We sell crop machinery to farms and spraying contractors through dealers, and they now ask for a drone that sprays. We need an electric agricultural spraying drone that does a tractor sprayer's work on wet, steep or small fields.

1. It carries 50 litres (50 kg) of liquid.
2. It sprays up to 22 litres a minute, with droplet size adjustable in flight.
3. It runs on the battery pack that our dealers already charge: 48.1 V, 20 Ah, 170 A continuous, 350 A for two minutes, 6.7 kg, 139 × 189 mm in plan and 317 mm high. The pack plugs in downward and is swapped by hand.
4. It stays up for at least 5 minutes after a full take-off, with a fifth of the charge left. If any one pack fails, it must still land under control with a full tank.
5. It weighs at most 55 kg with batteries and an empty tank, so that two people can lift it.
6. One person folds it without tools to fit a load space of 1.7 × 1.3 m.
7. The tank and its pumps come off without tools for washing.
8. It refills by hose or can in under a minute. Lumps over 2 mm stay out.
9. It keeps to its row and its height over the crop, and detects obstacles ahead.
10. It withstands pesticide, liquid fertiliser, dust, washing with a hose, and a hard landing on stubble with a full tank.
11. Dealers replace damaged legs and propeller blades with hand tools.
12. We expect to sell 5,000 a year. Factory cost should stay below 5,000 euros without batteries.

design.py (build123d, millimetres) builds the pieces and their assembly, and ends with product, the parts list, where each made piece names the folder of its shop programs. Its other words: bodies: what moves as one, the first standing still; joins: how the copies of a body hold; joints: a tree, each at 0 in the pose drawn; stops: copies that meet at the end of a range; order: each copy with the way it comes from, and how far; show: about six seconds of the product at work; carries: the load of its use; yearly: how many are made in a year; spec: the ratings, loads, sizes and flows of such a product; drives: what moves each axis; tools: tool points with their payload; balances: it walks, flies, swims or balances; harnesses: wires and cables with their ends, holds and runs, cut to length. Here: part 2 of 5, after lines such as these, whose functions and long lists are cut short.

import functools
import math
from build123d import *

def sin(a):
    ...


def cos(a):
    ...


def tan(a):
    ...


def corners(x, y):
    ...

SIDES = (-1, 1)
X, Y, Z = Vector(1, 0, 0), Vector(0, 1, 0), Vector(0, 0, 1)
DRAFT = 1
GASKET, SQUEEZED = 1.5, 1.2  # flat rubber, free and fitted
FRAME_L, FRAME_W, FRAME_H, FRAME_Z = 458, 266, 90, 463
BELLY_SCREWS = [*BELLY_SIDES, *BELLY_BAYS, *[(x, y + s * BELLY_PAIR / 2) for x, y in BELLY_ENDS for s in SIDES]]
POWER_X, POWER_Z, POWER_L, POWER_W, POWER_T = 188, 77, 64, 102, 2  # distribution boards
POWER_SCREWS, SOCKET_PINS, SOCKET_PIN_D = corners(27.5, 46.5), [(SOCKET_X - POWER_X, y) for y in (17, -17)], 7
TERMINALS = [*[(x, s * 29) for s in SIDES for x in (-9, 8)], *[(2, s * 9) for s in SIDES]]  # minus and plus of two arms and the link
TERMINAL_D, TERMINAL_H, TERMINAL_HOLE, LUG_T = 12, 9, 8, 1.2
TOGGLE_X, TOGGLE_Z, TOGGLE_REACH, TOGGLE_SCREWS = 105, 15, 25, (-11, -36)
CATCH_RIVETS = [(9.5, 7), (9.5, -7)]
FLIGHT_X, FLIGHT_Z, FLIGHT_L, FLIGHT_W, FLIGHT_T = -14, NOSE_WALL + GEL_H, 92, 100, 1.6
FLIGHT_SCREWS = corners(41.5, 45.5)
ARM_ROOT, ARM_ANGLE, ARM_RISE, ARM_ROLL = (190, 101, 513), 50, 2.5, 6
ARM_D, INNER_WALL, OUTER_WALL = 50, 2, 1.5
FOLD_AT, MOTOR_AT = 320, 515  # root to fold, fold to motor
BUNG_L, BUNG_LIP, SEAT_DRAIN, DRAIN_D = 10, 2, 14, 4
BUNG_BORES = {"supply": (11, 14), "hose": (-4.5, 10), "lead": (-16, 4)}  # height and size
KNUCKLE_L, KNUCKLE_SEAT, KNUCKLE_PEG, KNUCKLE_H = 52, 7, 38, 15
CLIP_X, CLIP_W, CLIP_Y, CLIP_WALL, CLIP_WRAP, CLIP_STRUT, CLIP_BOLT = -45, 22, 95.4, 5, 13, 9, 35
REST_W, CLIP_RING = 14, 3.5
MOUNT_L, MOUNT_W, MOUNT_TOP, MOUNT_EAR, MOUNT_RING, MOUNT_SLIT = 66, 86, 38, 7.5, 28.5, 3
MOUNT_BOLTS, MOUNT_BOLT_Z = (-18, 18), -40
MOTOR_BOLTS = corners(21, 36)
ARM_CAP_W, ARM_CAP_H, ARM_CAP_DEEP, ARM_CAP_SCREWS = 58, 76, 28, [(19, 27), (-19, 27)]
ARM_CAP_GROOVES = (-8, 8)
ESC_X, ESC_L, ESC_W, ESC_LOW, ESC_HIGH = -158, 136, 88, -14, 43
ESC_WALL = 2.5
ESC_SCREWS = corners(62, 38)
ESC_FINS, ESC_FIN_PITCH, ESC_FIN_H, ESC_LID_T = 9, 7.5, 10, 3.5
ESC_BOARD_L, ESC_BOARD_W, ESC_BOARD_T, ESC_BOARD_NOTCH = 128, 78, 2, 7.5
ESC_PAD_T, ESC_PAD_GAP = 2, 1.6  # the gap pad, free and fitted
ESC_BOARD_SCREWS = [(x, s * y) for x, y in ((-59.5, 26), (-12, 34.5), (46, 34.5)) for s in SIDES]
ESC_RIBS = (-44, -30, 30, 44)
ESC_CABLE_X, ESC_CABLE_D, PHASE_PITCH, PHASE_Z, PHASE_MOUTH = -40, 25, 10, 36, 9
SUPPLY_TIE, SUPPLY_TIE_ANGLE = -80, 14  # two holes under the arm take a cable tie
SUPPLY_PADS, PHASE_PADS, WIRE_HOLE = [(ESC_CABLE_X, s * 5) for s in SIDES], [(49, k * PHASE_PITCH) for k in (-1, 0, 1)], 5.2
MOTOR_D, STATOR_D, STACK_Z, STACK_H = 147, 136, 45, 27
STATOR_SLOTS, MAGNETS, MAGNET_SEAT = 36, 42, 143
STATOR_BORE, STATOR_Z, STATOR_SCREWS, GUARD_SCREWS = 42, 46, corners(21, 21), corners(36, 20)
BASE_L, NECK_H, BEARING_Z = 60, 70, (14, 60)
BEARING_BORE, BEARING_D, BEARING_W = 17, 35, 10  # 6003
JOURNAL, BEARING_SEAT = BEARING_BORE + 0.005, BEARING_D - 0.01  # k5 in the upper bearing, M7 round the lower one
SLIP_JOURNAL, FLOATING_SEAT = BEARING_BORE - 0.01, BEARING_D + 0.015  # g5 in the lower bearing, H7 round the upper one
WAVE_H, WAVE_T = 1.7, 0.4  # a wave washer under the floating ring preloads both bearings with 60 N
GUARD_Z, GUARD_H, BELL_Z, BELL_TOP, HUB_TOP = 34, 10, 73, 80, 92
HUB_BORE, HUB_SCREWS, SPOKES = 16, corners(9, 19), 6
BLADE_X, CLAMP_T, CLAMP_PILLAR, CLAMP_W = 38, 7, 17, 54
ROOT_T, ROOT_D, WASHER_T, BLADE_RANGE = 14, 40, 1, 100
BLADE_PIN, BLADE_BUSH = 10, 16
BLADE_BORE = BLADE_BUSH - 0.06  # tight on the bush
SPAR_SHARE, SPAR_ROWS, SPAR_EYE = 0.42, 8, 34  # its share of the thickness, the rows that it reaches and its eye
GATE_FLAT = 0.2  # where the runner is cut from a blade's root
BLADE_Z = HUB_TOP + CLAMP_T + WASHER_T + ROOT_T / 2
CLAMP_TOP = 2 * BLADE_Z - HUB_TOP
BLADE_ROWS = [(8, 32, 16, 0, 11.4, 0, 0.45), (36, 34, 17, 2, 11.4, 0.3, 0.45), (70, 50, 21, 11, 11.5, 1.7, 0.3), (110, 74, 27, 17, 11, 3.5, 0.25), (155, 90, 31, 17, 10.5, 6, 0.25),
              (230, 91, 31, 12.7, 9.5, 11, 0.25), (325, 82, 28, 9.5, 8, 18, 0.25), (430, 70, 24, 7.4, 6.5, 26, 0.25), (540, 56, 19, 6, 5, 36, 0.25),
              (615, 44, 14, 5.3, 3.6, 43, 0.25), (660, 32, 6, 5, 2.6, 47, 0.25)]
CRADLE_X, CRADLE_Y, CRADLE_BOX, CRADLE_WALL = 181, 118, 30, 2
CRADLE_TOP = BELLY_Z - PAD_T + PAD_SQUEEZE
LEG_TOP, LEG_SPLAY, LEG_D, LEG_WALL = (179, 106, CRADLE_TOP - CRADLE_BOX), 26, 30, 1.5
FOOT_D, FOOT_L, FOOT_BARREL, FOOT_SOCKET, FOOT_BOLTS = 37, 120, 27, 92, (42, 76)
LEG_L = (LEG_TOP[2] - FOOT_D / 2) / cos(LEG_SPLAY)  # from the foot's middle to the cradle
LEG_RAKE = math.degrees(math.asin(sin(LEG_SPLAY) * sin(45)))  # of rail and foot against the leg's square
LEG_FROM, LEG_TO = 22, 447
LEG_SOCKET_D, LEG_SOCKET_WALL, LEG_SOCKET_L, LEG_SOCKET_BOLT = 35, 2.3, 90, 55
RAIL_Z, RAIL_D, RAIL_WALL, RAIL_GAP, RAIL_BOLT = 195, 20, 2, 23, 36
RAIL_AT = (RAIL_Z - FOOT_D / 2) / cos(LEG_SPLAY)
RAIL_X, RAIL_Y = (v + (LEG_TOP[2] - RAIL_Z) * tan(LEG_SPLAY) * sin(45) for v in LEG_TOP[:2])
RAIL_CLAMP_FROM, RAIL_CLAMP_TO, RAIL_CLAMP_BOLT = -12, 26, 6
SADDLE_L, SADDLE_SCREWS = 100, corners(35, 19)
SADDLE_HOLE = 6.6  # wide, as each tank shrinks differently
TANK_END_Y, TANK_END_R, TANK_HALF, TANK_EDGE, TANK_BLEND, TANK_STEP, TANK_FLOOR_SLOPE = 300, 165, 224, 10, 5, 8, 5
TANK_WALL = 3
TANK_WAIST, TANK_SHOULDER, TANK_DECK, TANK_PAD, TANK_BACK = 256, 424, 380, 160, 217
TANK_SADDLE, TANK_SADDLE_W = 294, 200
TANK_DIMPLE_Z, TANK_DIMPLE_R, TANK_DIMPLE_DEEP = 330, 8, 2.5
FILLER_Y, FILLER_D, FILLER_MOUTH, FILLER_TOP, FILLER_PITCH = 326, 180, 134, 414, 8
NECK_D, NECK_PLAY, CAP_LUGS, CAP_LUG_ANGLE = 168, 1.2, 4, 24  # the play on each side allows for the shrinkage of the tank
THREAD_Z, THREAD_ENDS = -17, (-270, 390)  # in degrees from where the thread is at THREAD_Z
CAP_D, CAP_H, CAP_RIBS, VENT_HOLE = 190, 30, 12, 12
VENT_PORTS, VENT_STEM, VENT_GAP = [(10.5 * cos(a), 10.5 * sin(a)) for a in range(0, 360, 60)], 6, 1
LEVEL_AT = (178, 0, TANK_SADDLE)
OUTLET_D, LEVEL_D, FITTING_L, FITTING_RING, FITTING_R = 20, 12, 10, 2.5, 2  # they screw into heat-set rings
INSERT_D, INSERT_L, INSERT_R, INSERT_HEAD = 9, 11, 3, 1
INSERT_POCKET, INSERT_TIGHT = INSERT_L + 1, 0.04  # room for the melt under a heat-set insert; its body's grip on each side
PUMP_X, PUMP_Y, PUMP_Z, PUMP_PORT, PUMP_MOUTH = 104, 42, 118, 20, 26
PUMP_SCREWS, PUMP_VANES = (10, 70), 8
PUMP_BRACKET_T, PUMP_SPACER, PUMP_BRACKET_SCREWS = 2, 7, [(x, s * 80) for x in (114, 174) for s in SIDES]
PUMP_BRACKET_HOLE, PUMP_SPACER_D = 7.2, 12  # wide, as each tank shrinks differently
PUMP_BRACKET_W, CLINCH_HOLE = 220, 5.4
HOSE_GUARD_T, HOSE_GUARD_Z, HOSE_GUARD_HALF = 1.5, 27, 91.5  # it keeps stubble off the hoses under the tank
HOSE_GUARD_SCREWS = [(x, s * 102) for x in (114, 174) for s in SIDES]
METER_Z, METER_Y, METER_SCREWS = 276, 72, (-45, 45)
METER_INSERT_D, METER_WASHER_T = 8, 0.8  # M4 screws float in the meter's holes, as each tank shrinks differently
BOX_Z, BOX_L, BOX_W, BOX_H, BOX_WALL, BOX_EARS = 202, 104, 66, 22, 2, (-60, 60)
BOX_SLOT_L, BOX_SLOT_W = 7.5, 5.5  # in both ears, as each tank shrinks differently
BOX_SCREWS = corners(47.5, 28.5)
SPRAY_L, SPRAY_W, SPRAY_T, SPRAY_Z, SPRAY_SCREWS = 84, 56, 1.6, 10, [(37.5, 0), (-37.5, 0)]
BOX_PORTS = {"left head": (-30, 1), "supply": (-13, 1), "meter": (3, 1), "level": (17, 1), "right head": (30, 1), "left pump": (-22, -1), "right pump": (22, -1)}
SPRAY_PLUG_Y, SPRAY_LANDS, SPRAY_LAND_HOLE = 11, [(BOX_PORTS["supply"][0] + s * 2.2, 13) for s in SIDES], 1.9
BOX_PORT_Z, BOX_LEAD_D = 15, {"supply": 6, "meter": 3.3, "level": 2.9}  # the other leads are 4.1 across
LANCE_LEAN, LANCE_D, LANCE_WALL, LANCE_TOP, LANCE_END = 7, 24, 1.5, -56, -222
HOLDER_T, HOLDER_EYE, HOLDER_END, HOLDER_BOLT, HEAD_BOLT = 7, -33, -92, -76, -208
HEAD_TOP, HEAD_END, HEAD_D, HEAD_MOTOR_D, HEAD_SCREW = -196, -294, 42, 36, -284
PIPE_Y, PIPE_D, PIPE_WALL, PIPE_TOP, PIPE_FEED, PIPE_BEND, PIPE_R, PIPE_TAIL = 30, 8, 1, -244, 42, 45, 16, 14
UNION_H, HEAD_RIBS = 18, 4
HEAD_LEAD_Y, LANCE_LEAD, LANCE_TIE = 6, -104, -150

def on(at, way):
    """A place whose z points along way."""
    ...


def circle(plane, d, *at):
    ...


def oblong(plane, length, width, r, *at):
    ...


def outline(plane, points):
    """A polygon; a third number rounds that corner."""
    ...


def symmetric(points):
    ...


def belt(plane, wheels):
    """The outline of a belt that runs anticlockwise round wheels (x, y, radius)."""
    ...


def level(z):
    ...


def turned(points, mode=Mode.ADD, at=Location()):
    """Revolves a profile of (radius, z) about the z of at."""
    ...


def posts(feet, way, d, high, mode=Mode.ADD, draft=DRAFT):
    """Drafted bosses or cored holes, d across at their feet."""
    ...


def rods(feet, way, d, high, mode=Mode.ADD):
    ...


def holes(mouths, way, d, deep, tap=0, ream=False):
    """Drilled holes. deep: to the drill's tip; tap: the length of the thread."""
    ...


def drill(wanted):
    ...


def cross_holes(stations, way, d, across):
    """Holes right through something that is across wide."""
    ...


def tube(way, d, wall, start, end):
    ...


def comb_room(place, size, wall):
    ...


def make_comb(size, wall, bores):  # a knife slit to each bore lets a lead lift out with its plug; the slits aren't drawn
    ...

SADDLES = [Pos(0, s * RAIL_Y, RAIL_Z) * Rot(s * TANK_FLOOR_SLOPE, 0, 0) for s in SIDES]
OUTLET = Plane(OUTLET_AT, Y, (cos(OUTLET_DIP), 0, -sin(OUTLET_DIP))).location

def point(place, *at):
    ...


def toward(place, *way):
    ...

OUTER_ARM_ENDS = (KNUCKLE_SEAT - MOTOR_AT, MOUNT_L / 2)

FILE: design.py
def outer_arm_holes(hand):
    peg, r = Vector(0, sin(hand * ARM_ROLL), cos(ARM_ROLL)), ARM_D / 2
    ties = [Vector(0, s * sin(SUPPLY_TIE_ANGLE), -cos(SUPPLY_TIE_ANGLE)) for s in SIDES]
    return [*[h for s in SIDES for h in holes([X * (KNUCKLE_PEG - MOTOR_AT) + peg * s * r], peg * -s, 5.1, 6)],
            *holes([(ESC_X + ESC_CABLE_X, 0, r)], -Z, ESC_CABLE_D, 16), *holes([(0, r, 0)], -Y, 5.1, 6),
            *[h for tie in ties for h in holes([X * (ESC_X + SUPPLY_TIE) + tie * r], -tie, 5.1, 6)]]


def make_outer_arm(hand):
    with BuildPart() as arm:
        tube(X, ARM_D, OUTER_WALL, *OUTER_ARM_ENDS)
        drill(outer_arm_holes(hand))
    return arm.part


CLIP_HOLES = cross_holes([(0, CLIP_BOLT, 0)], Z, 4.5, 2 * CLIP_STRUT + 1)


def make_arm_clip(width, jaws):
    """A ring, slit between its two struts, clamps its own arm. Folded, a rear arm's two jaws snap over its neighbour, whose one jaw carries it."""
    r, wall = ARM_D / 2, CLIP_WALL
    lip = math.sqrt((r + 2.8) ** 2 - CLIP_WRAP**2)
    with BuildPart() as clip:
        with BuildSketch(Plane.YZ):
            Rectangle(CLIP_Y, 2 * CLIP_STRUT, align=(Align.MIN, Align.CENTER))
            Circle(r + CLIP_RING)
            Rectangle(CLIP_Y, 2 * (CLIP_STRUT - CLIP_RING), align=(Align.MIN, Align.CENTER), mode=Mode.SUBTRACT)
            Circle(r, mode=Mode.SUBTRACT)
            with Locations((CLIP_Y, 0)):
                Circle(r + wall)
                Circle(r, mode=Mode.SUBTRACT)
                if jaws == 1:
                    Polygon((0, 0), (0, 60), (-60, 60), (-60, 30), align=None, mode=Mode.SUBTRACT)
            split(bisect_by=Plane.YZ.offset(CLIP_Y + CLIP_WRAP * (jaws - 1)), keep=Keep.BOTTOM)
        extrude(amount=width / 2, both=True, taper=DRAFT)
        lips = [[(CLIP_Y + CLIP_WRAP, s * lip, 2.7), (CLIP_Y + CLIP_WRAP + 8, s * (lip + 3), 2)] for s in SIDES]
        for lead_in in lips if jaws == 2 else [[(CLIP_Y, -r - 2.8, 2.7), (CLIP_Y + 20, -r - 6, 2)]]:
            extrude(belt(Plane.YZ, lead_in), width / 2, both=True, taper=DRAFT)
        drill(CLIP_HOLES)
    return clip.part


MOUNT_PEG = 30.8
MOUNT_HOLES = [*holes([(x, y, MOUNT_TOP) for x, y in MOTOR_BOLTS], -Z, 6.6, 9), *holes([(0, MOUNT_PEG, 0)], -Y, 5, 14, tap=10),
               *cross_holes([(x, 0, MOUNT_BOLT_Z) for x in MOUNT_BOLTS], Y, 5.5, 2 * MOUNT_EAR), *holes([(MOUNT_L / 2, y, z) for y, z in ARM_CAP_SCREWS], -X, 4, 14, tap=10)]


def mount_profile():
    with BuildSketch(Plane.YZ) as profile:
        Circle(MOUNT_RING)
        add(outline(Plane.XY, symmetric([(0, 0), (24, 0), (24, MOUNT_TOP - 5, 3), (MOUNT_W / 2, MOUNT_TOP - 5, 1), (MOUNT_W / 2, MOUNT_TOP, 1), (0, MOUNT_TOP)])))
        add(oblong(Plane.XY, 2 * MOUNT_PEG, 12, 1))
        add(oblong(Plane.XY, 2 * MOUNT_EAR, 48, 2, (0, MOUNT_BOLT_Z + 16)))
        add(oblong(Plane.XY, 28, 12, 2, (0, MOUNT_RING + 7)), mode=Mode.SUBTRACT)  # drains the motor's neck
        Circle(ARM_D / 2 + 0.05, mode=Mode.SUBTRACT)
    return profile.sketch


def make_motor_mount():
    with BuildPart() as mount:
        extrude(mount_profile(), MOUNT_L / 2, both=True)
        extrude(oblong(Plane.XY, MOUNT_L, MOUNT_SLIT, 0), -ARM_D, mode=Mode.SUBTRACT)
        drill(MOUNT_HOLES)
    return mount.part


def arm_cap_body(wall=0.0):
    with BuildPart() as body:
        extrude(oblong(Plane.XY, ARM_CAP_W - 2 * wall, ARM_CAP_H - 2 * wall, 10 - wall), ARM_CAP_DEEP - wall, taper=2)
        fillet(body.edges().group_by(Axis.Z)[-1], 4 - wall)
    return body.part


def arm_cap_notch():
    """The way out for hose, lead and water."""
    with BuildPart() as notch:
        extrude(outline(Plane.XZ.offset(ARM_CAP_H / 2 - 6), symmetric([(0, 0), (12, 0), (10, 24, 5), (0, 24)])), 7)
    return notch.part


def make_arm_cap():
    with BuildPart() as cap:
        add(arm_cap_body())
        add(arm_cap_body(2), mode=Mode.SUBTRACT)
        posts(ARM_CAP_SCREWS, Z, 11.5, ARM_CAP_DEEP - 1.5, draft=-0.6)
        posts([(x, y, 2.5) for x, y in ARM_CAP_SCREWS], Z, 8, ARM_CAP_DEEP, Mode.SUBTRACT, -0.6)
        rods(ARM_CAP_SCREWS, Z, 4.5, 2.5, Mode.SUBTRACT)
        add(arm_cap_notch(), mode=Mode.SUBTRACT)
        extrude(oblong(level(ARM_CAP_DEEP), 4, ARM_CAP_H - 16, 1.8, *[(x, 0) for x in ARM_CAP_GROOVES]), -0.7, taper=30, mode=Mode.SUBTRACT)
    return cap.part


# ---------------------------------------------------------------- speed controllers
def esc_body(wall=0.0):
    r, flare = ARM_D / 2 + wall, 2 * (ESC_HIGH - ESC_LOW) * tan(0.6)
    with BuildPart() as body:
        extrude(oblong(level(ESC_HIGH), ESC_L + flare - 2 * wall, ESC_W + flare - 2 * wall, 6.6 - wall), ESC_LOW - ESC_HIGH + wall, taper=0.6)
        extrude(belt(Plane.YZ, [(0, 0, r), (0, -30, r + 1)]), ESC_L, both=True, mode=Mode.SUBTRACT)
    return body.part


PHASE_COMB = Plane((ESC_L / 2 + (ESC_HIGH - ESC_LOW) * tan(0.6), 0, ESC_HIGH), Y, (cos(0.6), 0, -sin(0.6))).location
PHASE_NOTCH = (16, 12.5)


def make_phase_seal():
    return make_comb(PHASE_NOTCH, ESC_WALL, [(y, PHASE_Z - ESC_HIGH, 7.2) for _, y in PHASE_PADS])


def make_esc_tray():
    high = ESC_HIGH - ESC_LOW
    with BuildPart() as tray:
        add(esc_body())
        extrude(oblong(level(ESC_HIGH), 2.4, 4.5, 0, *[(x, s * (ESC_W + 1) / 2) for x in ESC_RIBS for s in SIDES]), 6 - high, taper=0.6)
        add(esc_body(ESC_WALL), mode=Mode.SUBTRACT)
        posts([(x, y, ESC_LOW) for x, y in ESC_SCREWS], Z, 10.4, high, draft=0.6)
        posts([(x, y, ESC_LOW) for x, y in ESC_SCREWS], Z, 5.1, high / 2, Mode.SUBTRACT, 0.6)
        posts([(x, y, ESC_HIGH) for x, y in ESC_SCREWS], Z, 8.4, SQUEEZED, draft=5)  # the heat sink comes home on these
        posts([(x, y, ESC_HIGH + SQUEEZED) for x, y in ESC_SCREWS], -Z, 5.1 + 2 * SQUEEZED * tan(0.6), high / 2 + SQUEEZED, Mode.SUBTRACT, 0.6)
        posts([(ESC_CABLE_X, 0, 30)], -Z, ESC_CABLE_D + 0.1, 12, Mode.SUBTRACT)
        add(comb_room(PHASE_COMB, PHASE_NOTCH, ESC_WALL), mode=Mode.SUBTRACT)
    return tray.part


GROMMET_Z = (19, ARM_D / 2 + ESC_WALL)


def make_esc_grommet():  # slit to its bore like the bungs
    """Seals the tray's floor round the harness, and lines the hole in the tube."""
    r, bore, (low, high) = ESC_CABLE_D / 2 + 0.4, BUNG_BORES["supply"][1] / 2, GROMMET_Z
    with BuildPart() as grommet:
        turned([(bore, low, 2), (r - 1, low), (r, low + 1), (r, high), (r + 2, high), (r + 2, high + 1.5), (bore, high + 1.5, 1)])
    return grommet.part


STRAP_W, STRAP_Z = 12, ESC_LOW - 4.4  # the screws draw its ends 0.4 up to the tray
STRAP_HOLES = holes([(0, s * ESC_SCREWS[0][1], STRAP_Z - 1) for s in SIDES], Z, 4.5, 8)


def make_esc_strap():
    with BuildPart() as strap:
        with BuildSketch(Plane.YZ):
            Circle(ARM_D / 2 + 4)
            split(bisect_by=Plane.XZ.offset(-STRAP_Z - 2), keep=Keep.TOP)
            add(oblong(Plane.XY, ESC_W, 4, 1, (0, STRAP_Z + 2)))
            Circle(ARM_D / 2, mode=Mode.SUBTRACT)
        extrude(amount=STRAP_W / 2, both=True, taper=0.6)
        drill(STRAP_HOLES)
    return strap.part


SINK_HOLES = holes(ESC_SCREWS, Z, 4, 15, tap=12) + holes([(x, y, -ESC_PAD_GAP) for x, y in ESC_BOARD_SCREWS], Z, 3, 9.5, tap=7.2)


def heat_sink_casting():
    with BuildPart() as sink:
        extrude(oblong(Plane.XY, ESC_L + 1.2, ESC_W + 1.2, 6.6), ESC_LID_T, taper=2.5)
        with BuildSketch(level(ESC_LID_T)):
            with GridLocations(0, ESC_FIN_PITCH, 1, ESC_FINS):
                RectangleRounded(ESC_L - 10, 2.8, 1.2)
        extrude(amount=ESC_FIN_H, taper=3)
        posts([(x, y, ESC_LID_T) for x, y in ESC_SCREWS], Z, 9, 5.5, draft=4)
        posts([(x, y, ESC_LID_T) for x, y in ESC_BOARD_SCREWS], Z, 7.6, 5.5, draft=4)
        posts(ESC_BOARD_SCREWS, -Z, 6.8, ESC_PAD_GAP, draft=5)
        for pads in (SUPPLY_PADS, PHASE_PADS):  # room over the solder of the heavy leads
            extrude(oblong(Plane.XY, 13, 2 * pads[-1][1] + 13, 5, (pads[0][0], 0)), 1.4, taper=10, mode=Mode.SUBTRACT)
    return sink.part


def make_heat_sink():
    with BuildPart() as sink:
        add(heat_sink_casting())
        drill(SINK_HOLES)
    return sink.part


def cornered_gasket(length, width, r, screws, boss, hole):
    with BuildPart() as gasket:
        with BuildSketch():
            RectangleRounded(length, width, r)
            Rectangle(length - 7, width - 7, mode=Mode.SUBTRACT)
            with Locations(*screws):
                Circle(boss / 2)
                Circle(hole / 2, mode=Mode.SUBTRACT)
        extrude(amount=GASKET)
    return gasket.part


def make_esc_gasket():
    return cornered_gasket(ESC_L + 1.2, ESC_W + 1.2, 6.6, ESC_SCREWS, 12.6, 8.6)


def bare_board(length, width, thick, screws, *plated):
    with BuildPart() as board:
        extrude(oblong(Plane.XY, length, width, 0), thick)
        rods(screws, Z, 3.2, thick, Mode.SUBTRACT)
        for pads, hole in plated:
            rods(pads, Z, hole, thick, Mode.SUBTRACT)
    return board.part


def make_esc_board():
    with BuildPart() as board:
        add(bare_board(ESC_BOARD_L, ESC_BOARD_W, ESC_BOARD_T, ESC_BOARD_SCREWS, (SUPPLY_PADS + PHASE_PADS, WIRE_HOLE)))
        extrude(oblong(Plane.XY, 2 * ESC_BOARD_NOTCH, 2 * ESC_BOARD_NOTCH, 0, *corners(ESC_BOARD_L / 2, ESC_BOARD_W / 2)), ESC_BOARD_T, mode=Mode.SUBTRACT)
    return board.part


def make_power_board():
    return bare_board(POWER_L, POWER_W, POWER_T, POWER_SCREWS, (SOCKET_PINS, SOCKET_PIN_D), (TERMINALS, TERMINAL_HOLE))


def make_flight_board():
    return bare_board(FLIGHT_L, FLIGHT_W, FLIGHT_T, FLIGHT_SCREWS)


def make_spray_board():
    pegs = [(x, s * (SPRAY_PLUG_Y + 0.4)) for port, (x, s) in BOX_PORTS.items() if port not in BOX_LEAD_D]  # of the motors' Micro-Fit sockets
    return bare_board(SPRAY_L, SPRAY_W, SPRAY_T, SPRAY_SCREWS, (pegs, 3), (SPRAY_LANDS, SPRAY_LAND_HOLE))


# ---------------------------------------------------------------- motors and propellers
STOCK = 0.5  # left on castings where they are machined
BASE_HOLES = holes(MOTOR_BOLTS, Z, 6, 18, tap=14) + holes([(x, y, STATOR_Z) for x, y in STATOR_SCREWS], -Z, 4, 17, tap=13)
BASE_SEATS = (BEARING_Z[0] + BEARING_W, BEARING_Z[1] - WAVE_H)
BASE_MOUTH = 12


def motor_base_casting():
    low, high = BASE_SEATS
    with BuildPart() as base:
        extrude(oblong(level(-STOCK), BASE_L, MOUNT_W, 9), 5 + STOCK, taper=3)
        posts(MOTOR_BOLTS, Z, 12.6, 11, draft=2)
        posts([(0, 0, 0)], Z, 45, NECK_H + STOCK, draft=0.8)
        posts(STATOR_SCREWS, Z, 8.8, STATOR_Z + STOCK, draft=0.7)
        for x, y in STATOR_SCREWS[:2]:
            extrude(belt(Plane.XY, [(x, y, 2.3), (-x, -y, 2.3)]), STATOR_Z - 2, taper=DRAFT)
        turned([(0, -STOCK), (19, -STOCK), (18.5, BASE_MOUTH), (17.1, BASE_MOUTH), (16.7, low - STOCK), (15.9, low - STOCK), (15.5, (low + high) / 2),
                (15.9, high + STOCK), (16.7, high + STOCK), (17.1, NECK_H + STOCK), (0, NECK_H + STOCK)], Mode.SUBTRACT)
        posts([(x, y, -STOCK) for x, y in MOTOR_BOLTS], Z, 4.6, 12, Mode.SUBTRACT, 2)
    return base.part


def make_motor_base():
    low, high = BASE_SEATS
    r, slip, seat = BEARING_SEAT / 2, FLOATING_SEAT / 2, STATOR_BORE / 2
    with BuildPart() as base:
        add(motor_base_casting())
        split(bisect_by=Plane.XY, keep=Keep.TOP)
        turned([(0, BASE_MOUTH - 0.5), (r + 1, BASE_MOUTH - 0.5), (r, BASE_MOUTH + 0.5), (r, low), (0, low)], Mode.SUBTRACT)
        turned([(0, high), (slip, high), (slip, NECK_H - 0.5), (slip + 0.5, NECK_H), (seat - 0.5, NECK_H), (seat, NECK_H - 0.5), (seat, STATOR_Z), (40, STATOR_Z), (40, 80), (0, 80)], Mode.SUBTRACT)
        drill(BASE_HOLES)
    return base.part


def make_motor_guard():
    r = MOTOR_D / 2
    with BuildPart() as guard:
        turned([(35, 0), (r - 1, 0, 4), (r, GUARD_H), (r - 2, GUARD_H), (r - 2.8, 2, 2), (35, 2)])
        posts(GUARD_SCREWS, Z, 7.6, STATOR_Z - GUARD_Z)
        posts(GUARD_SCREWS, Z, 3.7, STATOR_Z - GUARD_Z, Mode.SUBTRACT, 0.6)
        with BuildSketch():  # air inlets; the phase leads pass through one
            with PolarLocations(56, 8):
                RectangleRounded(16, 30, 4)
        extrude(amount=2, mode=Mode.SUBTRACT)
    return guard.part


SPACER_D, SPACER_WALL, SPACER_L = 21, 1.8, BEARING_Z[1] - BASE_SEATS[0]


def make_bearing_spacer():  # the retainer screw clamps the inner rings on it
    with BuildPart() as spacer:
        tube(Z, SPACER_D, SPACER_WALL, 0, SPACER_L)
    return spacer.part


SHAFT_ENDS, SHAFT_COLLAR, SHAFT_PRESS, SHAFT_PILOT, SHAFT_THREAD, SHAFT_DRILL = (BEARING_Z[0] + 0.3, CLAMP_TOP - 0.3), 21, HUB_BORE + 0.04, HUB_BORE - 0.05, 18, 25


def make_motor_shaft():
    low, high = SHAFT_ENDS
    r, slip, pilot, press = JOURNAL / 2, SLIP_JOURNAL / 2, SHAFT_PILOT / 2, SHAFT_PRESS / 2
    with BuildPart() as shaft:
        turned([(0, low), (slip - 0.6, low), (slip, low + 0.6), (slip, BEARING_Z[1] - 2), (r, BEARING_Z[1] - 1), (r, NECK_H), (SHAFT_COLLAR / 2, NECK_H), (SHAFT_COLLAR / 2, BELL_Z),
                (press, BELL_Z), (press, HUB_TOP - 1.5), (pilot, HUB_TOP - 0.5), (pilot, high - 0.6), (pilot - 0.6, high), (0, high)])
        drill(holes([(0, 0, low)], Z, 10, SHAFT_DRILL, tap=SHAFT_THREAD) + holes([(0, 0, high)], -Z, 10, SHAFT_DRILL, tap=SHAFT_THREAD))
    return shaft.part


BELL_HOLES = holes([(x, y, HUB_TOP) for x, y in HUB_SCREWS], -Z, 6, 22, tap=18)
BELL_RIM = BELL_Z + 3


def motor_bell_casting():
    r, seat = MOTOR_D / 2, MAGNET_SEAT / 2
    with BuildPart() as bell:
        turned([(0, BELL_Z - STOCK), (14, BELL_Z - STOCK), (14.4, BELL_TOP - 3), (68.6, BELL_TOP - 3), (69, BELL_Z), (seat + 0.4, BELL_Z), (seat + 0.6, BELL_RIM - STOCK),
                (r, BELL_RIM - STOCK), (r - 0.3, BELL_TOP, 2), (0, BELL_TOP)])
        for k in range(SPOKES):  # windows between the spokes, and ribs that fan air through the windings
            turn = Plane.XY.rotated((0, 0, k * 360 / SPOKES))
            extrude(outline(turn.offset(BELL_TOP), [(31, -10, 4), (59, -26, 5), (65, 0, 30), (59, 26, 5), (31, 10, 4)]), -3, taper=5, mode=Mode.SUBTRACT)
            extrude(oblong(turn.rotated((0, 0, 180 / SPOKES)).offset(BELL_TOP), 56, 4, 1.8, (38, 0)), 3.5, taper=8)
        posts([(0, 0, BELL_TOP)], Z, 26, HUB_TOP + STOCK - BELL_TOP, draft=2)
        posts([(x, y, BELL_TOP) for x, y in HUB_SCREWS], Z, 13, HUB_TOP + STOCK - BELL_TOP, draft=2)
        for x, y in HUB_SCREWS[:2]:
            extrude(belt(level(BELL_TOP), [(x, y, 3.4), (-x, -y, 3.4)]), HUB_TOP - 1 - BELL_TOP, taper=2)
        posts([(0, 0, HUB_TOP + STOCK)], -Z, HUB_BORE - 0.7, 21, Mode.SUBTRACT, 1.5)
        posts([(x, y, HUB_TOP + STOCK) for x, y in HUB_SCREWS], -Z, 4.7, 16, Mode.SUBTRACT, 2)
    return bell.part


def make_motor_bell():
    r, seat = HUB_BORE / 2, MAGNET_SEAT / 2 - 0.02
    with BuildPart() as bell:
        add(motor_bell_casting())
        split(bisect_by=level(HUB_TOP), keep=Keep.BOTTOM)
        turned([(0, 60), (80, 60), (80, BELL_RIM), (seat, BELL_RIM), (seat, BELL_Z + 0.5), (seat - 1.5, BELL_Z - 1), (20, BELL_Z - 1), (20, BELL_Z), (r + 0.5, BELL_Z), (r, BELL_Z + 0.5), (r, 100), (0, 100)], Mode.SUBTRACT)
        drill(BELL_HOLES)
    return bell.part


CLAMP_H = BLADE_Z - HUB_TOP
CLAMP_STOCK = 1


def blade_clamp_forging():
    with BuildPart() as clamp:
        half = CLAMP_W / 2 + 0.8
        extrude(belt(level(-CLAMP_STOCK), [(BLADE_X, 0, 20), (12, half - 9, 9), (-12, half - 9, 9), (-BLADE_X, 0, 20), (-12, 9 - half, 9), (12, 9 - half, 9)]), CLAMP_H + 2 * CLAMP_STOCK, taper=3)
        for s in SIDES:
            extrude(outline(Plane.XZ, [(s * (CLAMP_PILLAR + 0.5), 20), (s * (CLAMP_PILLAR + 1.5), CLAMP_T + CLAMP_STOCK, 3), (s * 70, CLAMP_T + CLAMP_STOCK), (s * 70, 20)]), 40, both=True, mode=Mode.SUBTRACT)
    return clamp.part


def make_blade_clamp():
    with BuildPart() as clamp:
        add(blade_clamp_forging())
        extrude(outline(Plane.XZ, symmetric([(0, 0), (70, 0), (70, CLAMP_T), (CLAMP_PILLAR, CLAMP_T), (CLAMP_PILLAR, CLAMP_H), (0, CLAMP_H)])), 40, both=True, mode=Mode.INTERSECT)
        for d, places in ((HUB_BORE, [(0, 0)]), (6.6, HUB_SCREWS), (BLADE_PIN, [(s * BLADE_X, 0) for s in SIDES])):
            rods(places, Z, d, CLAMP_H, Mode.SUBTRACT)
    return clamp.part


def blade_plane(row):
    return Plane((row[0], 0, row[5]), (0, cos(row[3]), sin(row[3])), X)


def camber(row, f):
    """The mean line of a blade's section, at the share f of its chord."""
    chord, lead, pitch = row[1:4]
    return (lead - f * chord, 0.14 * chord * f * (1 - f) * min(pitch / 5, 1))


def aerofoil(row, share=1.0, start=0.0, end=1.0):
    """A blade's section, or a share of its thickness between two shares of its chord."""
    upper, lower, crest = [], [], (row[6] - start) / (end - start)
    for f in [(n / 8) ** 2 for n in range(8, 0, -1)]:
        y, z = camber(row, start + f * (end - start))
        half = share * row[4] / 2 * (f / crest) ** 0.5 * ((1 - f) / (1 - crest)) ** ((1 - crest) / (2 * crest))
        half += f**2 * (1.5 if row[0] < 50 else 0.5)  # blunt trailing edge
        upper.append((y, z + half))
        lower.insert(0, (y, z - half))
    with BuildSketch(blade_plane(row)) as section:
        with BuildLine():
            skin = Edge.make_spline([Vector(p) for p in (*upper, camber(row, start), *lower)], parameters=list(range(17)))
            add(skin)
            Line(lower[-1], upper[0])
        make_face()
    return section.sketch


@functools.cache
def blade_body():
    """Solid, and thickest well forward: 38 N m a radian in twist, and free of flutter to 3500 rpm."""
    with BuildPart() as body:
        loft([aerofoil(row) for row in BLADE_ROWS])
        extrude(circle(Plane.XY, ROOT_D), ROOT_T / 2, both=True, taper=2)
        split(bisect_by=Plane.YZ.offset(GATE_FLAT - ROOT_D / 2))
        Cylinder(BLADE_BORE / 2, ROOT_T, mode=Mode.SUBTRACT)  # the washers keep the bush in
    return body.part


@functools.cache
def spar_body():
    with BuildPart() as body:
        loft([aerofoil(row, SPAR_SHARE, 0.07, 0.45 + 0.9 * row[6]) for row in BLADE_ROWS[:SPAR_ROWS]], ruled=True)
        extrude(circle(Plane.XY, SPAR_EYE), SPAR_SHARE * ROOT_T / 2, both=True, taper=2)
        Cylinder(BLADE_BORE / 2, ROOT_T, mode=Mode.SUBTRACT)
    return body.part


def make_blade_spar(hand):  # the first of two shots, which keep the thick blade free of voids
    with BuildPart() as spar:
        add(spar_body())
        split(bisect_by=Plane.YZ.offset(GATE_FLAT - SPAR_EYE / 2))
        if hand < 0:
            mirror(about=Plane.XZ, mode=Mode.REPLACE)
    return spar.part

def make_blade(hand):
    with BuildPart() as blade:
        add(blade_body())
        add(spar_body(), mode=Mode.SUBTRACT)
        if hand < 0:
            mirror(about=Plane.XZ, mode=Mode.REPLACE)
    return blade.part


# ---------------------------------------------------------------- cradle and legs
CRADLE_Z = CRADLE_TOP - CRADLE_BOX / 2
CATCH_Z = FRAME_Z + TOGGLE_Z - TOGGLE_REACH
CRADLE_SIDE_HOLES = [  # the belly screws' heads are the dowels
    *holes([(x, y - CRADLE_Y, CRADLE_BOX / 2) for x, y in BELLY_SCREWS if y > CRADLE_Y], -Z, 8, 6),
    *holes([(s * TOGGLE_X + y, CRADLE_BOX / 2, CATCH_Z - x - CRADLE_Z) for s in SIDES for x, y in CATCH_RIVETS], -Y, 4.1, 5)]


def cradle_bar(half):
    """Square tube along x, mitred at both ends; +y is the outside."""
    b = CRADLE_BOX / 2
    with BuildPart() as bar:
        extrude(outline(Plane.XY, [(-half + b, -b), (half - b, -b), (half + b, b), (-half - b, b)]), b, both=True)
        extrude(oblong(Plane.YZ, CRADLE_BOX - 2 * CRADLE_WALL, CRADLE_BOX - 2 * CRADLE_WALL, 0), half + b, both=True, mode=Mode.SUBTRACT)
    return bar.part


def make_cradle_side():
    with BuildPart() as side:
        add(cradle_bar(CRADLE_X))
        drill(CRADLE_SIDE_HOLES)
    return side.part


def make_cradle_end():
    return cradle_bar(CRADLE_Y)


def leg_socket_holes(hand):
    return cross_holes([(0, 0, -LEG_SOCKET_BOLT)], Vector(hand, cos(LEG_SPLAY), 0).normalized(), 5.5, LEG_SOCKET_D)


def make_leg_socket(hand):
    with BuildPart() as socket:
        tube(Z, LEG_SOCKET_D, LEG_SOCKET_WALL, -LEG_SOCKET_L, 20)
        split(bisect_by=Plane((0, 0, 0), z_dir=(-sin(LEG_SPLAY), 0, cos(LEG_SPLAY))), keep=Keep.BOTTOM)
        drill(leg_socket_holes(hand))
    return socket.part


LEG_BOLTS = (*FOOT_BOLTS, RAIL_AT + RAIL_CLAMP_BOLT, LEG_L - LEG_SOCKET_BOLT)
LEG_HOLES = cross_holes([(0, 0, z) for z in LEG_BOLTS], Y, 5.5, LEG_D)


def make_leg():
    with BuildPart() as leg:
        tube(Z, LEG_D, LEG_WALL, LEG_FROM, LEG_TO)
        drill(LEG_HOLES)
    return leg.part


RAIL_EYE, RAIL_EAR, SLEEVE_D = (RAIL_BOLT * cos(LEG_RAKE), 0, RAIL_BOLT * sin(LEG_RAKE)), RAIL_D / 2 + 3, 36
RAIL_CLAMP_HOLES = cross_holes([(0, 0, RAIL_CLAMP_BOLT)], Y, 5.5, SLEEVE_D) + cross_holes([RAIL_EYE], Y, 5.5, 2 * RAIL_EAR)


def rail_clamp_profile():
    with BuildSketch(level(RAIL_CLAMP_FROM)) as profile:
        Circle(SLEEVE_D / 2)
        add(oblong(Plane.XY, 44, 2 * RAIL_EAR, 1.2, (22, 0)))
        add(oblong(Plane.XY, 40, RAIL_D + 0.1, 1, (SLEEVE_D / 2 + 20, 0)), mode=Mode.SUBTRACT)
        Circle(LEG_D / 2 + 0.15, mode=Mode.SUBTRACT)
    return profile.sketch


def make_rail_clamp():
    with BuildPart() as clamp:
        extrude(rail_clamp_profile(), RAIL_CLAMP_TO - RAIL_CLAMP_FROM)
        drill(RAIL_CLAMP_HOLES)
    return clamp.part


RAIL_HOLES = cross_holes([(s * (RAIL_X - RAIL_BOLT), 0, 0) for s in SIDES], Y, 5.5, RAIL_D)
RAIL_HALF = round(RAIL_X - RAIL_GAP)


def make_rail():
    with BuildPart() as rail:
        tube(X, RAIL_D, RAIL_WALL, -RAIL_HALF, RAIL_HALF)
        drill(RAIL_HOLES)
    return rail.part


SADDLE_TOP = RAIL_D / 2 - INSERT_HEAD


def saddle_channel(wall=0.0):
    with BuildPart() as channel:
        extrude(belt(Plane.YZ, [(0, 0, RAIL_D / 2 + wall), (0, 30, RAIL_D / 2 + wall + 1)]), SADDLE_L, both=True)
    return channel.part


def make_tank_saddle():
    with BuildPart() as saddle:
        add(saddle_channel(3))
        extrude(oblong(level(SADDLE_TOP), 2 * SADDLE_L, 60, 0), -3)
        extrude(oblong(level(SADDLE_TOP), SADDLE_L, 52, 7), -30, taper=2, mode=Mode.INTERSECT)
        add(saddle_channel(), mode=Mode.SUBTRACT)
        rods([(x, y, SADDLE_TOP) for x, y in SADDLE_SCREWS], -Z, SADDLE_HOLE, 3, Mode.SUBTRACT)
    return saddle.part


FOOT_BAR = Plane((0, 0, 0), -Y, (cos(LEG_RAKE), 0, sin(LEG_RAKE))).location
FOOT_SPIGOT, FOOT_SPIGOT_END, FOOT_GAP = 29, 50, 0.2


def foot_room():
    r = FOOT_SPIGOT / 2 - 3
    with BuildPart() as room:
        turned([(0, 0), (13, 0), (13, LEG_FROM - 0.4), (LEG_D / 2, LEG_FROM), (LEG_D / 2, 100), (0, 100)], at=Rot(0, 0, -90))
        turned([(0, -60), (r, -60), (r, 3 - FOOT_BARREL), (FOOT_D / 2 - 3, 4 - FOOT_BARREL), (FOOT_D / 2 - 3, FOOT_BARREL - 4), (r, FOOT_BARREL - 3), (r, 60), (0, 60)], at=FOOT_BAR)
    return room.part


def make_foot_half(side):
    half = [(FOOT_D / 2, FOOT_BARREL - 0.4), (FOOT_SPIGOT / 2, FOOT_BARREL), (FOOT_SPIGOT / 2, FOOT_SPIGOT_END - 1), (FOOT_SPIGOT / 2 - 3.5, FOOT_SPIGOT_END), (0, FOOT_SPIGOT_END)]
    with BuildPart() as foot:
        turned([(0, 0), (SLEEVE_D / 2, 0), (SLEEVE_D / 2, FOOT_SOCKET - 2), (LEG_D / 2 - 1, FOOT_SOCKET), (0, FOOT_SOCKET)], at=Rot(0, 0, -90))
        turned([(r, -z) for r, z in reversed(half)] + half, at=FOOT_BAR)
        add(foot_room(), mode=Mode.SUBTRACT)
        split(bisect_by=Plane((0, FOOT_GAP, 0), z_dir=Y), keep=Keep.TOP)
        rods([(0, 0, z) for z in FOOT_BOLTS], Y, 5.5, 20, Mode.SUBTRACT)
        if side < 0:
            mirror(about=Plane.XZ, mode=Mode.REPLACE)
    return foot.part


def make_foot_cap():
    high, deep = FOOT_L / 2 - FOOT_BARREL, FOOT_SPIGOT_END - FOOT_BARREL
    with BuildPart() as cap:
        turned([(FOOT_SPIGOT / 2, 0), (FOOT_D / 2, 0), (FOOT_D / 2, high, 13), (0, high), (0, high - 4), (FOOT_SPIGOT / 2, high - 4, high - 4 - deep + 0.9)])
    return cap.part


# ---------------------------------------------------------------- tank
def tank_plan(z, inset=0.0):
    """Round ends, joined by arcs that swell to the tank's middle."""
    r, half = TANK_END_R - inset, TANK_HALF - inset
    big = (TANK_END_Y**2 + half**2 - r**2) / (2 * (half - r))
    a = math.degrees(math.asin(TANK_END_Y / (big - r)))
    x, y = r * cos(a), TANK_END_Y + r * sin(a)
    with BuildSketch(level(z)) as plan:
        with BuildLine():
            for s in SIDES:
                ThreePointArc((s * x, -y), (s * half, 0), (s * x, y))
                ThreePointArc((x, s * y), (0, s * (TANK_END_Y + r)), (-x, s * y))
        make_face()
    return plan.sketch


def tank_wing():
    """One side above the waist, TANK_EDGE under the skin."""
    e = TANK_EDGE
    with BuildPart() as wing:
        extrude(tank_plan(TANK_WAIST + e, e), 200)
        extrude(outline(Plane.XZ, symmetric([(0, 200), (235 - e, 200), (150 - e, 450), (0, 450)])), 500, both=True, mode=Mode.INTERSECT)  # leans with the legs
        top = [(TANK_SADDLE_W / 2 + e - 3, 200), (TANK_SADDLE_W / 2 + e + 3, TANK_SHOULDER - e), (190, TANK_SHOULDER - e), (228, TANK_DECK - e), (430, TANK_DECK - e), (500, TANK_DECK - e - 70), (500, 200)]
        extrude(outline(Plane.YZ, top), 300, both=True, mode=Mode.INTERSECT)
    return wing.part


def tank_floor():
    e, middle = TANK_EDGE, RAIL_Z + (RAIL_D / 2 + TANK_EDGE) / cos(TANK_FLOOR_SLOPE) - RAIL_Y * tan(TANK_FLOOR_SLOPE)
    with BuildPart() as floor:
        extrude(tank_plan(150, e + TANK_STEP), 125)
        extrude(oblong(level(150), 2 * (204 - e), 400, 0, (0, 320)), 125, mode=Mode.INTERSECT)
        split(bisect_by=Plane((0, 0, middle), z_dir=(0, -sin(TANK_FLOOR_SLOPE), cos(TANK_FLOOR_SLOPE))), keep=Keep.TOP)
    return floor.part


def tank_belly():
    e = TANK_EDGE
    with BuildPart() as belly:
        extrude(outline(Plane.XZ, [(TANK_BACK - e, TANK_SADDLE - e), (-196, TANK_SADDLE - e), (-223, TANK_PAD + e), (TANK_BACK - e, TANK_PAD + e)]), 200, both=True)
        extrude(outline(Plane.YZ, symmetric([(0, 150), (84, 150), (144, 204), (144, 300), (0, 300)])), 300, both=True, mode=Mode.INTERSECT)
        extrude(outline(Plane.XY, [(-240, -35), (-178, -160), (178, -160), (230, -70), (230, 70), (178, 160), (-178, 160), (-240, 35)]), 300, mode=Mode.INTERSECT)
    return belly.part


def tank_keel():
    with BuildPart() as keel:
        extrude(outline(Plane.XZ, [(-215, 176), (-80, 124), (55, 130), (76, 176)]), 200, both=True)
        extrude(outline(Plane.YZ, symmetric([(0, 110), (25, 110), (112, 180), (0, 180)])), 300, both=True, mode=Mode.INTERSECT)
        extrude(outline(Plane.XY, [(-230, -35), (-168, -160), (100, -160), (100, 160), (-168, 160), (-230, 35)]), 300, mode=Mode.INTERSECT)
    return keel.part


def tank_sump():
    low, high = (point(OUTLET, 0, y, -TANK_EDGE) for y in (-16, 80))
    with BuildPart() as sump:
        extrude(outline(Plane.XZ, [(low.X, low.Z), (high.X, high.Z), (-205, high.Z)]), 100, both=True)
        extrude(outline(Plane.YZ, symmetric([(0, 70), (12, 70), (50, 180), (0, 180)])), 300, both=True, mode=Mode.INTERSECT)
    return sump.part


def swollen(core, by):
    with BuildPart() as lobe:
        add(core)
        offset(amount=by, kind=Kind.ARC)
    return lobe.part


def creases(body):
    """The edges at which two faces meet at an angle."""
    normals = {}
    for face in body.faces():
        for edge in face.edges():
            if edge.length > 0.01:
                normals.setdefault(edge, []).append(face.normal_at(edge @ 0.5))
    return [edge for edge, pair in normals.items() if pair[0].get_angle(pair[-1]) > 2]


def thread_run(section, start, angle):
    """A section of (radius, z), swept along the fillers' thread from start degrees on."""
    plane = Plane((0, 0, THREAD_Z + FILLER_PITCH * start / 360), (-sin(start), cos(start), 0), Z)
    with BuildPart() as run:
        path = plane.location * Edge.make_helix(FILLER_PITCH, FILLER_PITCH * angle / 360, NECK_D / 2)
        sweep(outline(Plane(plane.origin, plane.x_dir, -plane.y_dir), section), path, is_frenet=True)
    return run.part


@functools.cache
def tank_body(wall=0.0):
    with BuildPart() as body:
        add(swollen(tank_wing(), TANK_EDGE - wall))
        add(swollen(tank_floor(), TANK_EDGE - wall))
        turned([(0, TANK_DECK - 20), (NECK_D / 2 - wall, TANK_DECK - 20), (NECK_D / 2 - wall, FILLER_TOP - wall, 6.5 - wall), (0, FILLER_TOP - wall)], at=Pos(0, FILLER_Y, 0))
        mirror(about=Plane.XZ)
        for core in (tank_belly(), tank_keel(), tank_sump()):
            add(swollen(core, TANK_EDGE - wall))
        fillet(creases(body.part), TANK_BLEND + wall)
        dimple = TANK_END_Y + TANK_END_R + TANK_DIMPLE_R - TANK_DIMPLE_DEEP
        rods([(-60, s * dimple, TANK_DIMPLE_Z) for s in SIDES], X, 2 * (TANK_DIMPLE_R + wall), 120, Mode.SUBTRACT)
    return body.part


SADDLE_INSERTS = [saddle * on((x, y, RAIL_D / 2), -Z) for saddle in SADDLES for x, y in SADDLE_SCREWS]
PUMP_INSERTS = [on((x, y, TANK_PAD), -Z) for x, y in PUMP_BRACKET_SCREWS]
METER_INSERTS = [on((TANK_BACK, y, METER_Z), X) for y in METER_SCREWS]
BOX_INSERTS = [on((TANK_BACK, y, BOX_Z), X) for y in BOX_EARS]
TANK_INSERTS = SADDLE_INSERTS + PUMP_INSERTS + BOX_INSERTS
FITTINGS = {"Outlet": (OUTLET, OUTLET_D), "Level sensor": (Pos(*LEVEL_AT), LEVEL_D)}
TANK_POCKETS = [(place, d / 2, INSERT_POCKET, INSERT_R) for places, d in ((TANK_INSERTS, INSERT_D), (METER_INSERTS, METER_INSERT_D)) for place in places]
TANK_POCKETS += [(place, d / 2 + FITTING_RING, FITTING_L, FITTING_R) for place, d in FITTINGS.values()]
TANK_HOLES = [h for place, d in FITTINGS.values() for h in holes([point(place, 0, 0, -FITTING_L)], toward(place, 0, 0, -1), d - 2, 11)]


def neck_thread():
    root, tip = NECK_D / 2 - 0.5, FILLER_D / 2 - NECK_PLAY
    with BuildPart() as thread:
        add(thread_run([(root, -2.4), (tip, -0.9), (tip, 0.9), (root, 2.4)], THREAD_ENDS[0], THREAD_ENDS[1] - THREAD_ENDS[0]))
        for end in THREAD_ENDS:  # both ends run out into the neck
            with Locations(Rot(0, 0, end) * Pos(0, root + 0.2, THREAD_Z + FILLER_PITCH * end / 360)):
                Box(70, 10, FILLER_PITCH - 1, align=(Align.CENTER, Align.MIN, Align.CENTER), mode=Mode.SUBTRACT)
    return thread.part


def tank_skin():
    with BuildPart() as skin:
        add(tank_body())
        with Locations(*[(0, s * FILLER_Y, FILLER_TOP) for s in SIDES]):
            add(neck_thread())
    return skin.part


def tank_pockets():
    """Moulded seats for the inserts; those that take screws stay blind."""
    with BuildPart() as pockets:
        for place, r, deep, edge in TANK_POCKETS:
            turned([(0, 1), (r, 1), (r, -deep, edge), (0, -deep)], at=place)
    return pockets.part


def make_tank():
    with BuildPart() as tank:
        add(tank_skin())
        add(tank_body(TANK_WALL), mode=Mode.SUBTRACT)
        for place, r, deep, edge in TANK_POCKETS:  # the wall closes over each seat
            boss, end = r + TANK_WALL, -deep - TANK_WALL
            turned([(0, -1), (boss + 3, -1), (boss, -4), (boss, end, edge + TANK_WALL + 0.8), (0, end)], at=place)
        add(tank_pockets(), mode=Mode.SUBTRACT)
        bore = NECK_D / 2 - TANK_WALL
        for s in SIDES:  # the wall sinks a little behind the thread
            turned([(0, -6), (bore - 0.5, -6), (bore + 0.5, -9), (bore + 0.5, -23), (bore - 0.5, -27), (0, -27)], Mode.SUBTRACT, Pos(0, s * FILLER_Y, FILLER_TOP))
        rods([(0, s * FILLER_Y, FILLER_TOP) for s in SIDES], -Z, FILLER_MOUTH, 6, Mode.SUBTRACT)
        drill(TANK_HOLES)
    return tank.part


CAP_GASKET, CAP_SEAL, CAP_SEAL_D = 6, 4.2, 160  # sponge, free and fitted: it closes with 140 N
CAP_LUG_STARTS = [(k + 0.5) * 360 / CAP_LUGS - CAP_LUG_ANGLE / 2 for k in range(CAP_LUGS)]


def cap_windows():  # the mould reaches the thread's lugs through them
    with BuildPart() as windows:
        for start in CAP_LUG_STARTS:
            floor = THREAD_Z + FILLER_PITCH * start / 360 - 2.6
            with BuildSketch(level(floor)):
                Circle(FILLER_D / 2 + 0.35)
                Circle(NECK_D / 2 + NECK_PLAY - 0.5, mode=Mode.SUBTRACT)
                Polygon((0, 0), *[(-100 * sin(a), 100 * cos(a)) for a in (start - 0.2, start + CAP_LUG_ANGLE + 0.2)], align=None, mode=Mode.INTERSECT)
            extrude(amount=CAP_SEAL + 5 - floor, taper=-0.6)
    return windows.part


def cap_lug(start):
    """A short run of thread, tapered at both ends."""
    tip, root, end = NECK_D / 2 + NECK_PLAY, FILLER_D / 2 + 0.8, start + CAP_LUG_ANGLE
    plan = [(root - 0.3, start), (root + 5, start), (root + 5, end), (root - 0.3, end), (tip - 1, end - 4), (tip - 1, start + 4)]
    with BuildPart() as lug:
        add(thread_run([(tip, -4.8), (root, -4.8), (root, -0.4), (tip, -2)], start - 1, CAP_LUG_ANGLE + 2))
        extrude(outline(Plane.XY, [(-r * sin(a), r * cos(a)) for r, a in plan]), CAP_H, both=True, mode=Mode.INTERSECT)
    return lug.part


def make_tank_cap():
    r, top = FILLER_D / 2, CAP_SEAL + 3
    with BuildPart() as cap:
        turned([(0, top), (r + 2.6, top, 1.5), (r + 3.2, top - CAP_H), (0, top - CAP_H)])
        with BuildSketch(level(top - CAP_H)):
            with PolarLocations(CAP_D / 2 - 2.5, 2 * CAP_RIBS):
                RectangleRounded(5, 3, 1.2)
        extrude(amount=CAP_H - 3, taper=DRAFT)
        with BuildSketch(level(top)):
            with PolarLocations(56, CAP_RIBS):
                RectangleRounded(52, 2.4, 1.1)
        extrude(amount=3, taper=5)
        turned([(0, CAP_SEAL), (r, CAP_SEAL), (r + 0.25, top - CAP_H + 1), (r + 1, top - CAP_H), (0, top - CAP_H)], Mode.SUBTRACT)
        turned([(CAP_SEAL_D / 2, CAP_SEAL), (CAP_SEAL_D / 2, 1.7), (CAP_SEAL_D / 2 + 1.3, 1.7), (CAP_SEAL_D / 2 + 1.5, CAP_SEAL)])  # holds the gasket
        add(cap_windows(), mode=Mode.SUBTRACT)
        for start in CAP_LUG_STARTS:
            add(cap_lug(start))
        rods([(0, 0, 0)], Z, VENT_HOLE, top, Mode.SUBTRACT)
        rods(VENT_PORTS, Z, 3, top, Mode.SUBTRACT)
    return cap.part


def make_cap_gasket():
    with BuildPart() as gasket:
        tube(Z, CAP_SEAL_D + 0.8, 7, 0, CAP_GASKET)
    return gasket.part


def make_cap_vent():
    """A rain hood over the cap's air ports; its stem carries the valve that shuts them from inside. Two let in 22 litres a minute at 5 mbar."""
    r = VENT_HOLE / 2 + 0.03
    with BuildPart() as vent:
        turned([(0, 8), (20, 7, 4), (24, VENT_GAP), (21.5, VENT_GAP), (18.5, 4.8, 2), (r + 1.5, 5.4), (r + 1.2, 0), (r, 0), (r, -3), (r + 0.6, -3), (r + 0.6, -3.8), (r - 1, -6),
                (VENT_STEM / 2, -6), (VENT_STEM / 2, 4), (0, 4)])
    return vent.part


STRAINER_H, STRAINER_SLOTS = 70, 36


def make_strainer():
    r = FILLER_MOUTH / 2 - 0.5
    with BuildPart() as strainer:
        turned([(0, -STRAINER_H), (r - 12, -STRAINER_H, 4), (r, 0), (r + 5, 0), (r + 5, 1.6), (r - 1.3, 1.6), (r - 13.3, 1.6 - STRAINER_H, 2.4), (0, 1.6 - STRAINER_H)])
        with BuildSketch(level(-STRAINER_H)):
            with PolarLocations(36, STRAINER_SLOTS):
                Rectangle(30, 1.5)
        extrude(amount=1.6, mode=Mode.SUBTRACT)
    return strainer.part


def make_pump_bracket():
    middle = PUMP_X + sum(PUMP_SCREWS) / 2
    with BuildPart() as bracket:
        extrude(oblong(Plane.XY, 84, PUMP_BRACKET_W, 10, (middle - PUMP_X, 0)), PUMP_BRACKET_T)
        extrude(oblong(Plane.XY, 44, 44, 8, (middle - PUMP_X, 0)), PUMP_BRACKET_T, mode=Mode.SUBTRACT)
        rods([(x - PUMP_X, y) for x, y in PUMP_BRACKET_SCREWS], Z, PUMP_BRACKET_HOLE, PUMP_BRACKET_T, Mode.SUBTRACT)
        rods([(x - PUMP_X, y) for x, y in HOSE_GUARD_SCREWS], Z, CLINCH_HOLE, PUMP_BRACKET_T, Mode.SUBTRACT)
        rods([(x, s * PUMP_Y) for x in PUMP_SCREWS for s in SIDES], Z, 4.5, PUMP_BRACKET_T, Mode.SUBTRACT)
    return bracket.part


def make_hose_guard():
    """A bent tray, open at both ends, that hangs under the pump bracket."""
    t, low, top, half, edge = HOSE_GUARD_T, HOSE_GUARD_Z, PUMP_Z + PUMP_TOP, HOSE_GUARD_HALF, PUMP_BRACKET_W / 2
    side = [(-60, low - 5), (200, low - 5), (200, 45, 8), (186, 60, 6), (186, top + 5), (102, top + 5), (102, 80, 6), (-60, 45, 8)]
    with BuildPart() as guard:
        extrude(outline(Plane.YZ, symmetric([(0, low), (half, low, 2 + t), (half, top - t, 2), (edge, top - t), (edge, top), (half - t, top, 2 + t), (half - t, low + t, 2), (0, low + t)])), 300, both=True)
        extrude(outline(Plane.XZ, side), 200, both=True, mode=Mode.INTERSECT)
        rods([(x, y, top - t) for x, y in HOSE_GUARD_SCREWS], Z, 4.5, t, Mode.SUBTRACT)
        rods([(x, y, low) for x in (-30, 60, 150) for y in (-60, 0, 60)], Z, DRAIN_D, t, Mode.SUBTRACT)
    return guard.part


def box_body(wall=0.0):
    with BuildPart() as body:
        extrude(oblong(level(BOX_H), BOX_L - 2 * wall, BOX_W - 2 * wall, 4.5 - wall), wall - BOX_H, taper=DRAFT)
    return body.part


BOX_COMBS = [Plane((0, s * BOX_W / 2, BOX_H), X * -s, (0, s * cos(DRAFT), -sin(DRAFT))).location for s in SIDES]
BOX_NOTCH, BOX_RIB = (35, 11.5), (15.2, 16)


def make_box_seal(side):
    return make_comb(BOX_NOTCH, BOX_WALL, [(-s * x, BOX_PORT_Z - BOX_H, BOX_LEAD_D.get(port, 4.1) - 0.2) for port, (x, s) in BOX_PORTS.items() if s == side])


def make_spray_box():
    with BuildPart() as box:
        add(box_body())
        extrude(belt(level(3), [(x, 0, 7) for x in BOX_EARS]), -3, taper=2)
        loft([oblong(Plane.XY, BOX_L + 1, BOX_RIB[0], 0), oblong(level(BOX_H), BOX_L + 0.2, BOX_RIB[1], 0)])
        add(box_body(BOX_WALL), mode=Mode.SUBTRACT)
        for places, top in ((BOX_SCREWS, BOX_H), (SPRAY_SCREWS, SPRAY_Z)):
            posts([(x, y, top) for x, y in places], -Z, 6, top - 1, draft=-0.6)
            posts([(x, y, top) for x, y in places], -Z, 2.3, top - 1.5, Mode.SUBTRACT, 0.5)
        with BuildSketch():
            with Locations(*[(x, 0) for x in BOX_EARS]):
                SlotOverall(BOX_SLOT_L, BOX_SLOT_W)
        extrude(amount=3, mode=Mode.SUBTRACT)
        add([comb_room(place, BOX_NOTCH, BOX_WALL) for place in BOX_COMBS], mode=Mode.SUBTRACT)
    return box.part


BOX_LID_T = 2.5


def make_spray_lid():
    with BuildPart() as lid:
        extrude(oblong(Plane.XY, BOX_L, BOX_W, 4.5), BOX_LID_T, taper=3)
        rings = [(x, y, BOX_LID_T) for x in (-27, 0, 27) for y in (-14, 14)]
        posts(rings, Z, 21, 4, draft=3)
        posts([(x, y, z + 4) for x, y, z in rings], -Z, 17.5, 4, Mode.SUBTRACT, 3)
        posts(BOX_SCREWS, -Z, 5.6, SQUEEZED, draft=5)  # it comes home on these
        rods([(x, y, BOX_LID_T) for x, y in BOX_SCREWS], -Z, 3.2, BOX_LID_T + SQUEEZED, Mode.SUBTRACT)
    return lid.part


def make_spray_gasket():
    return cornered_gasket(BOX_L, BOX_W, 4.5, BOX_SCREWS, 8.8, 5.7)


# ---------------------------------------------------------------- drop tubes and spray heads
HOLDER_EYES = [(x * cos(LANCE_LEAN), -x * sin(LANCE_LEAN)) for x in MOUNT_BOLTS]
LANCE_SLEEVE = 31
HOLDER_HOLES = cross_holes([(0, 0, HOLDER_BOLT)], Y, 4.5, LANCE_SLEEVE)


def lance_holder_casting():
    with BuildPart() as holder:
        extrude(belt(Plane.XZ, [(*HOLDER_EYES[1], 8), (*HOLDER_EYES[0], 8), (0, HOLDER_EYE, 20)]), HOLDER_T / 2, both=True, taper=3)
        extrude(circle(Plane.XZ, 44, (0, HOLDER_EYE)), 13, both=True, taper=2)
        turned([(0, LANCE_TOP + 5), (11, LANCE_TOP + 4.5), (LANCE_SLEEVE / 2, LANCE_TOP + 2), (LANCE_SLEEVE / 2, HOLDER_END), (0, HOLDER_END)])
        for s in SIDES:
            posts([(0, s * 13, HOLDER_EYE)], -s * Y, 36, 13 - HOLDER_T / 2 + 1, Mode.SUBTRACT, 3)
            posts([(x, s * HOLDER_T / 2, z) for x, z in HOLDER_EYES], -s * Y, 5.9, HOLDER_T / 2, Mode.SUBTRACT, 4)
        posts([(0, 0, LANCE_TOP)], -Z, LANCE_D + 0.2, LANCE_TOP - HOLDER_END, Mode.SUBTRACT, -0.7)
    return holder.part


def make_lance_holder():
    with BuildPart() as holder:
        add(lance_holder_casting())
        drill(HOLDER_HOLES)
    return holder.part


LANCE_HOLES = cross_holes([(0, 0, HOLDER_BOLT)], Y, 4.5, LANCE_D) + cross_holes([(0, 0, HEAD_BOLT)], X, 4.5, LANCE_D) + holes([(LANCE_D / 2, 0, LANCE_LEAD)], -X, 9, 7)


def make_lance():
    with BuildPart() as lance:
        tube(Z, LANCE_D, LANCE_WALL, LANCE_END, LANCE_TOP)
        drill(LANCE_HOLES)
    return lance.part


HEAD_LUG = (-276, -264)
HEAD_HOLES = [*[h for s in SIDES for h in holes([(s * 18, 0, HEAD_BOLT)], -s * X, 4.5, 9) + holes([(s * 23, 0, HEAD_SCREW)], -s * X, 3.4, 7)],
              *holes([(0, HEAD_LEAD_Y, LANCE_END)], -Z, 7, 6), *holes([(0, PIPE_Y, HEAD_LUG[1])], -Z, PIPE_D + 0.1, 15)]


def head_radius(z):
    return HEAD_D / 2 - (z - HEAD_END) * tan(0.6)


def head_shell_moulding():
    r, bore = LANCE_D / 2, HEAD_MOTOR_D / 2
    with BuildPart() as shell:
        turned([(0, HEAD_END), (HEAD_D / 2, HEAD_END), (head_radius(LANCE_END - 8), LANCE_END - 8), (r + 3.2, LANCE_END), (r + 2.8, HEAD_TOP), (0, HEAD_TOP)])
        extrude(belt(level(HEAD_LUG[0]), [(0, 16, 2.2), (0, PIPE_Y, 2.2)]), HEAD_LUG[1] - HEAD_LUG[0], taper=DRAFT)
        posts([(0, PIPE_Y, HEAD_LUG[0])], Z, 13, HEAD_LUG[1] - HEAD_LUG[0])
        with BuildSketch(level(HEAD_END)):
            with PolarLocations(HEAD_D / 2, HEAD_RIBS, 180 / HEAD_RIBS):
                Rectangle(3.6, 2.6)
        extrude(amount=LANCE_END - 12 - HEAD_END, taper=0.6)
        turned([(0, HEAD_END), (bore + 0.55, HEAD_END), (bore - 0.1, LANCE_END - 9), (r, LANCE_END - 2.5), (0, LANCE_END - 2.5)], Mode.SUBTRACT)
        posts([(0, 0, LANCE_END)], Z, LANCE_D + 0.3, HEAD_TOP - LANCE_END, Mode.SUBTRACT, -0.6)
        posts([(0, PIPE_Y, HEAD_LUG[1])], -Z, PIPE_D - 0.4, HEAD_LUG[1] - HEAD_LUG[0], Mode.SUBTRACT)
    return shell.part


def make_head_shell():
    with BuildPart() as shell:
        add(head_shell_moulding())
        drill(HEAD_HOLES)
    return shell.part
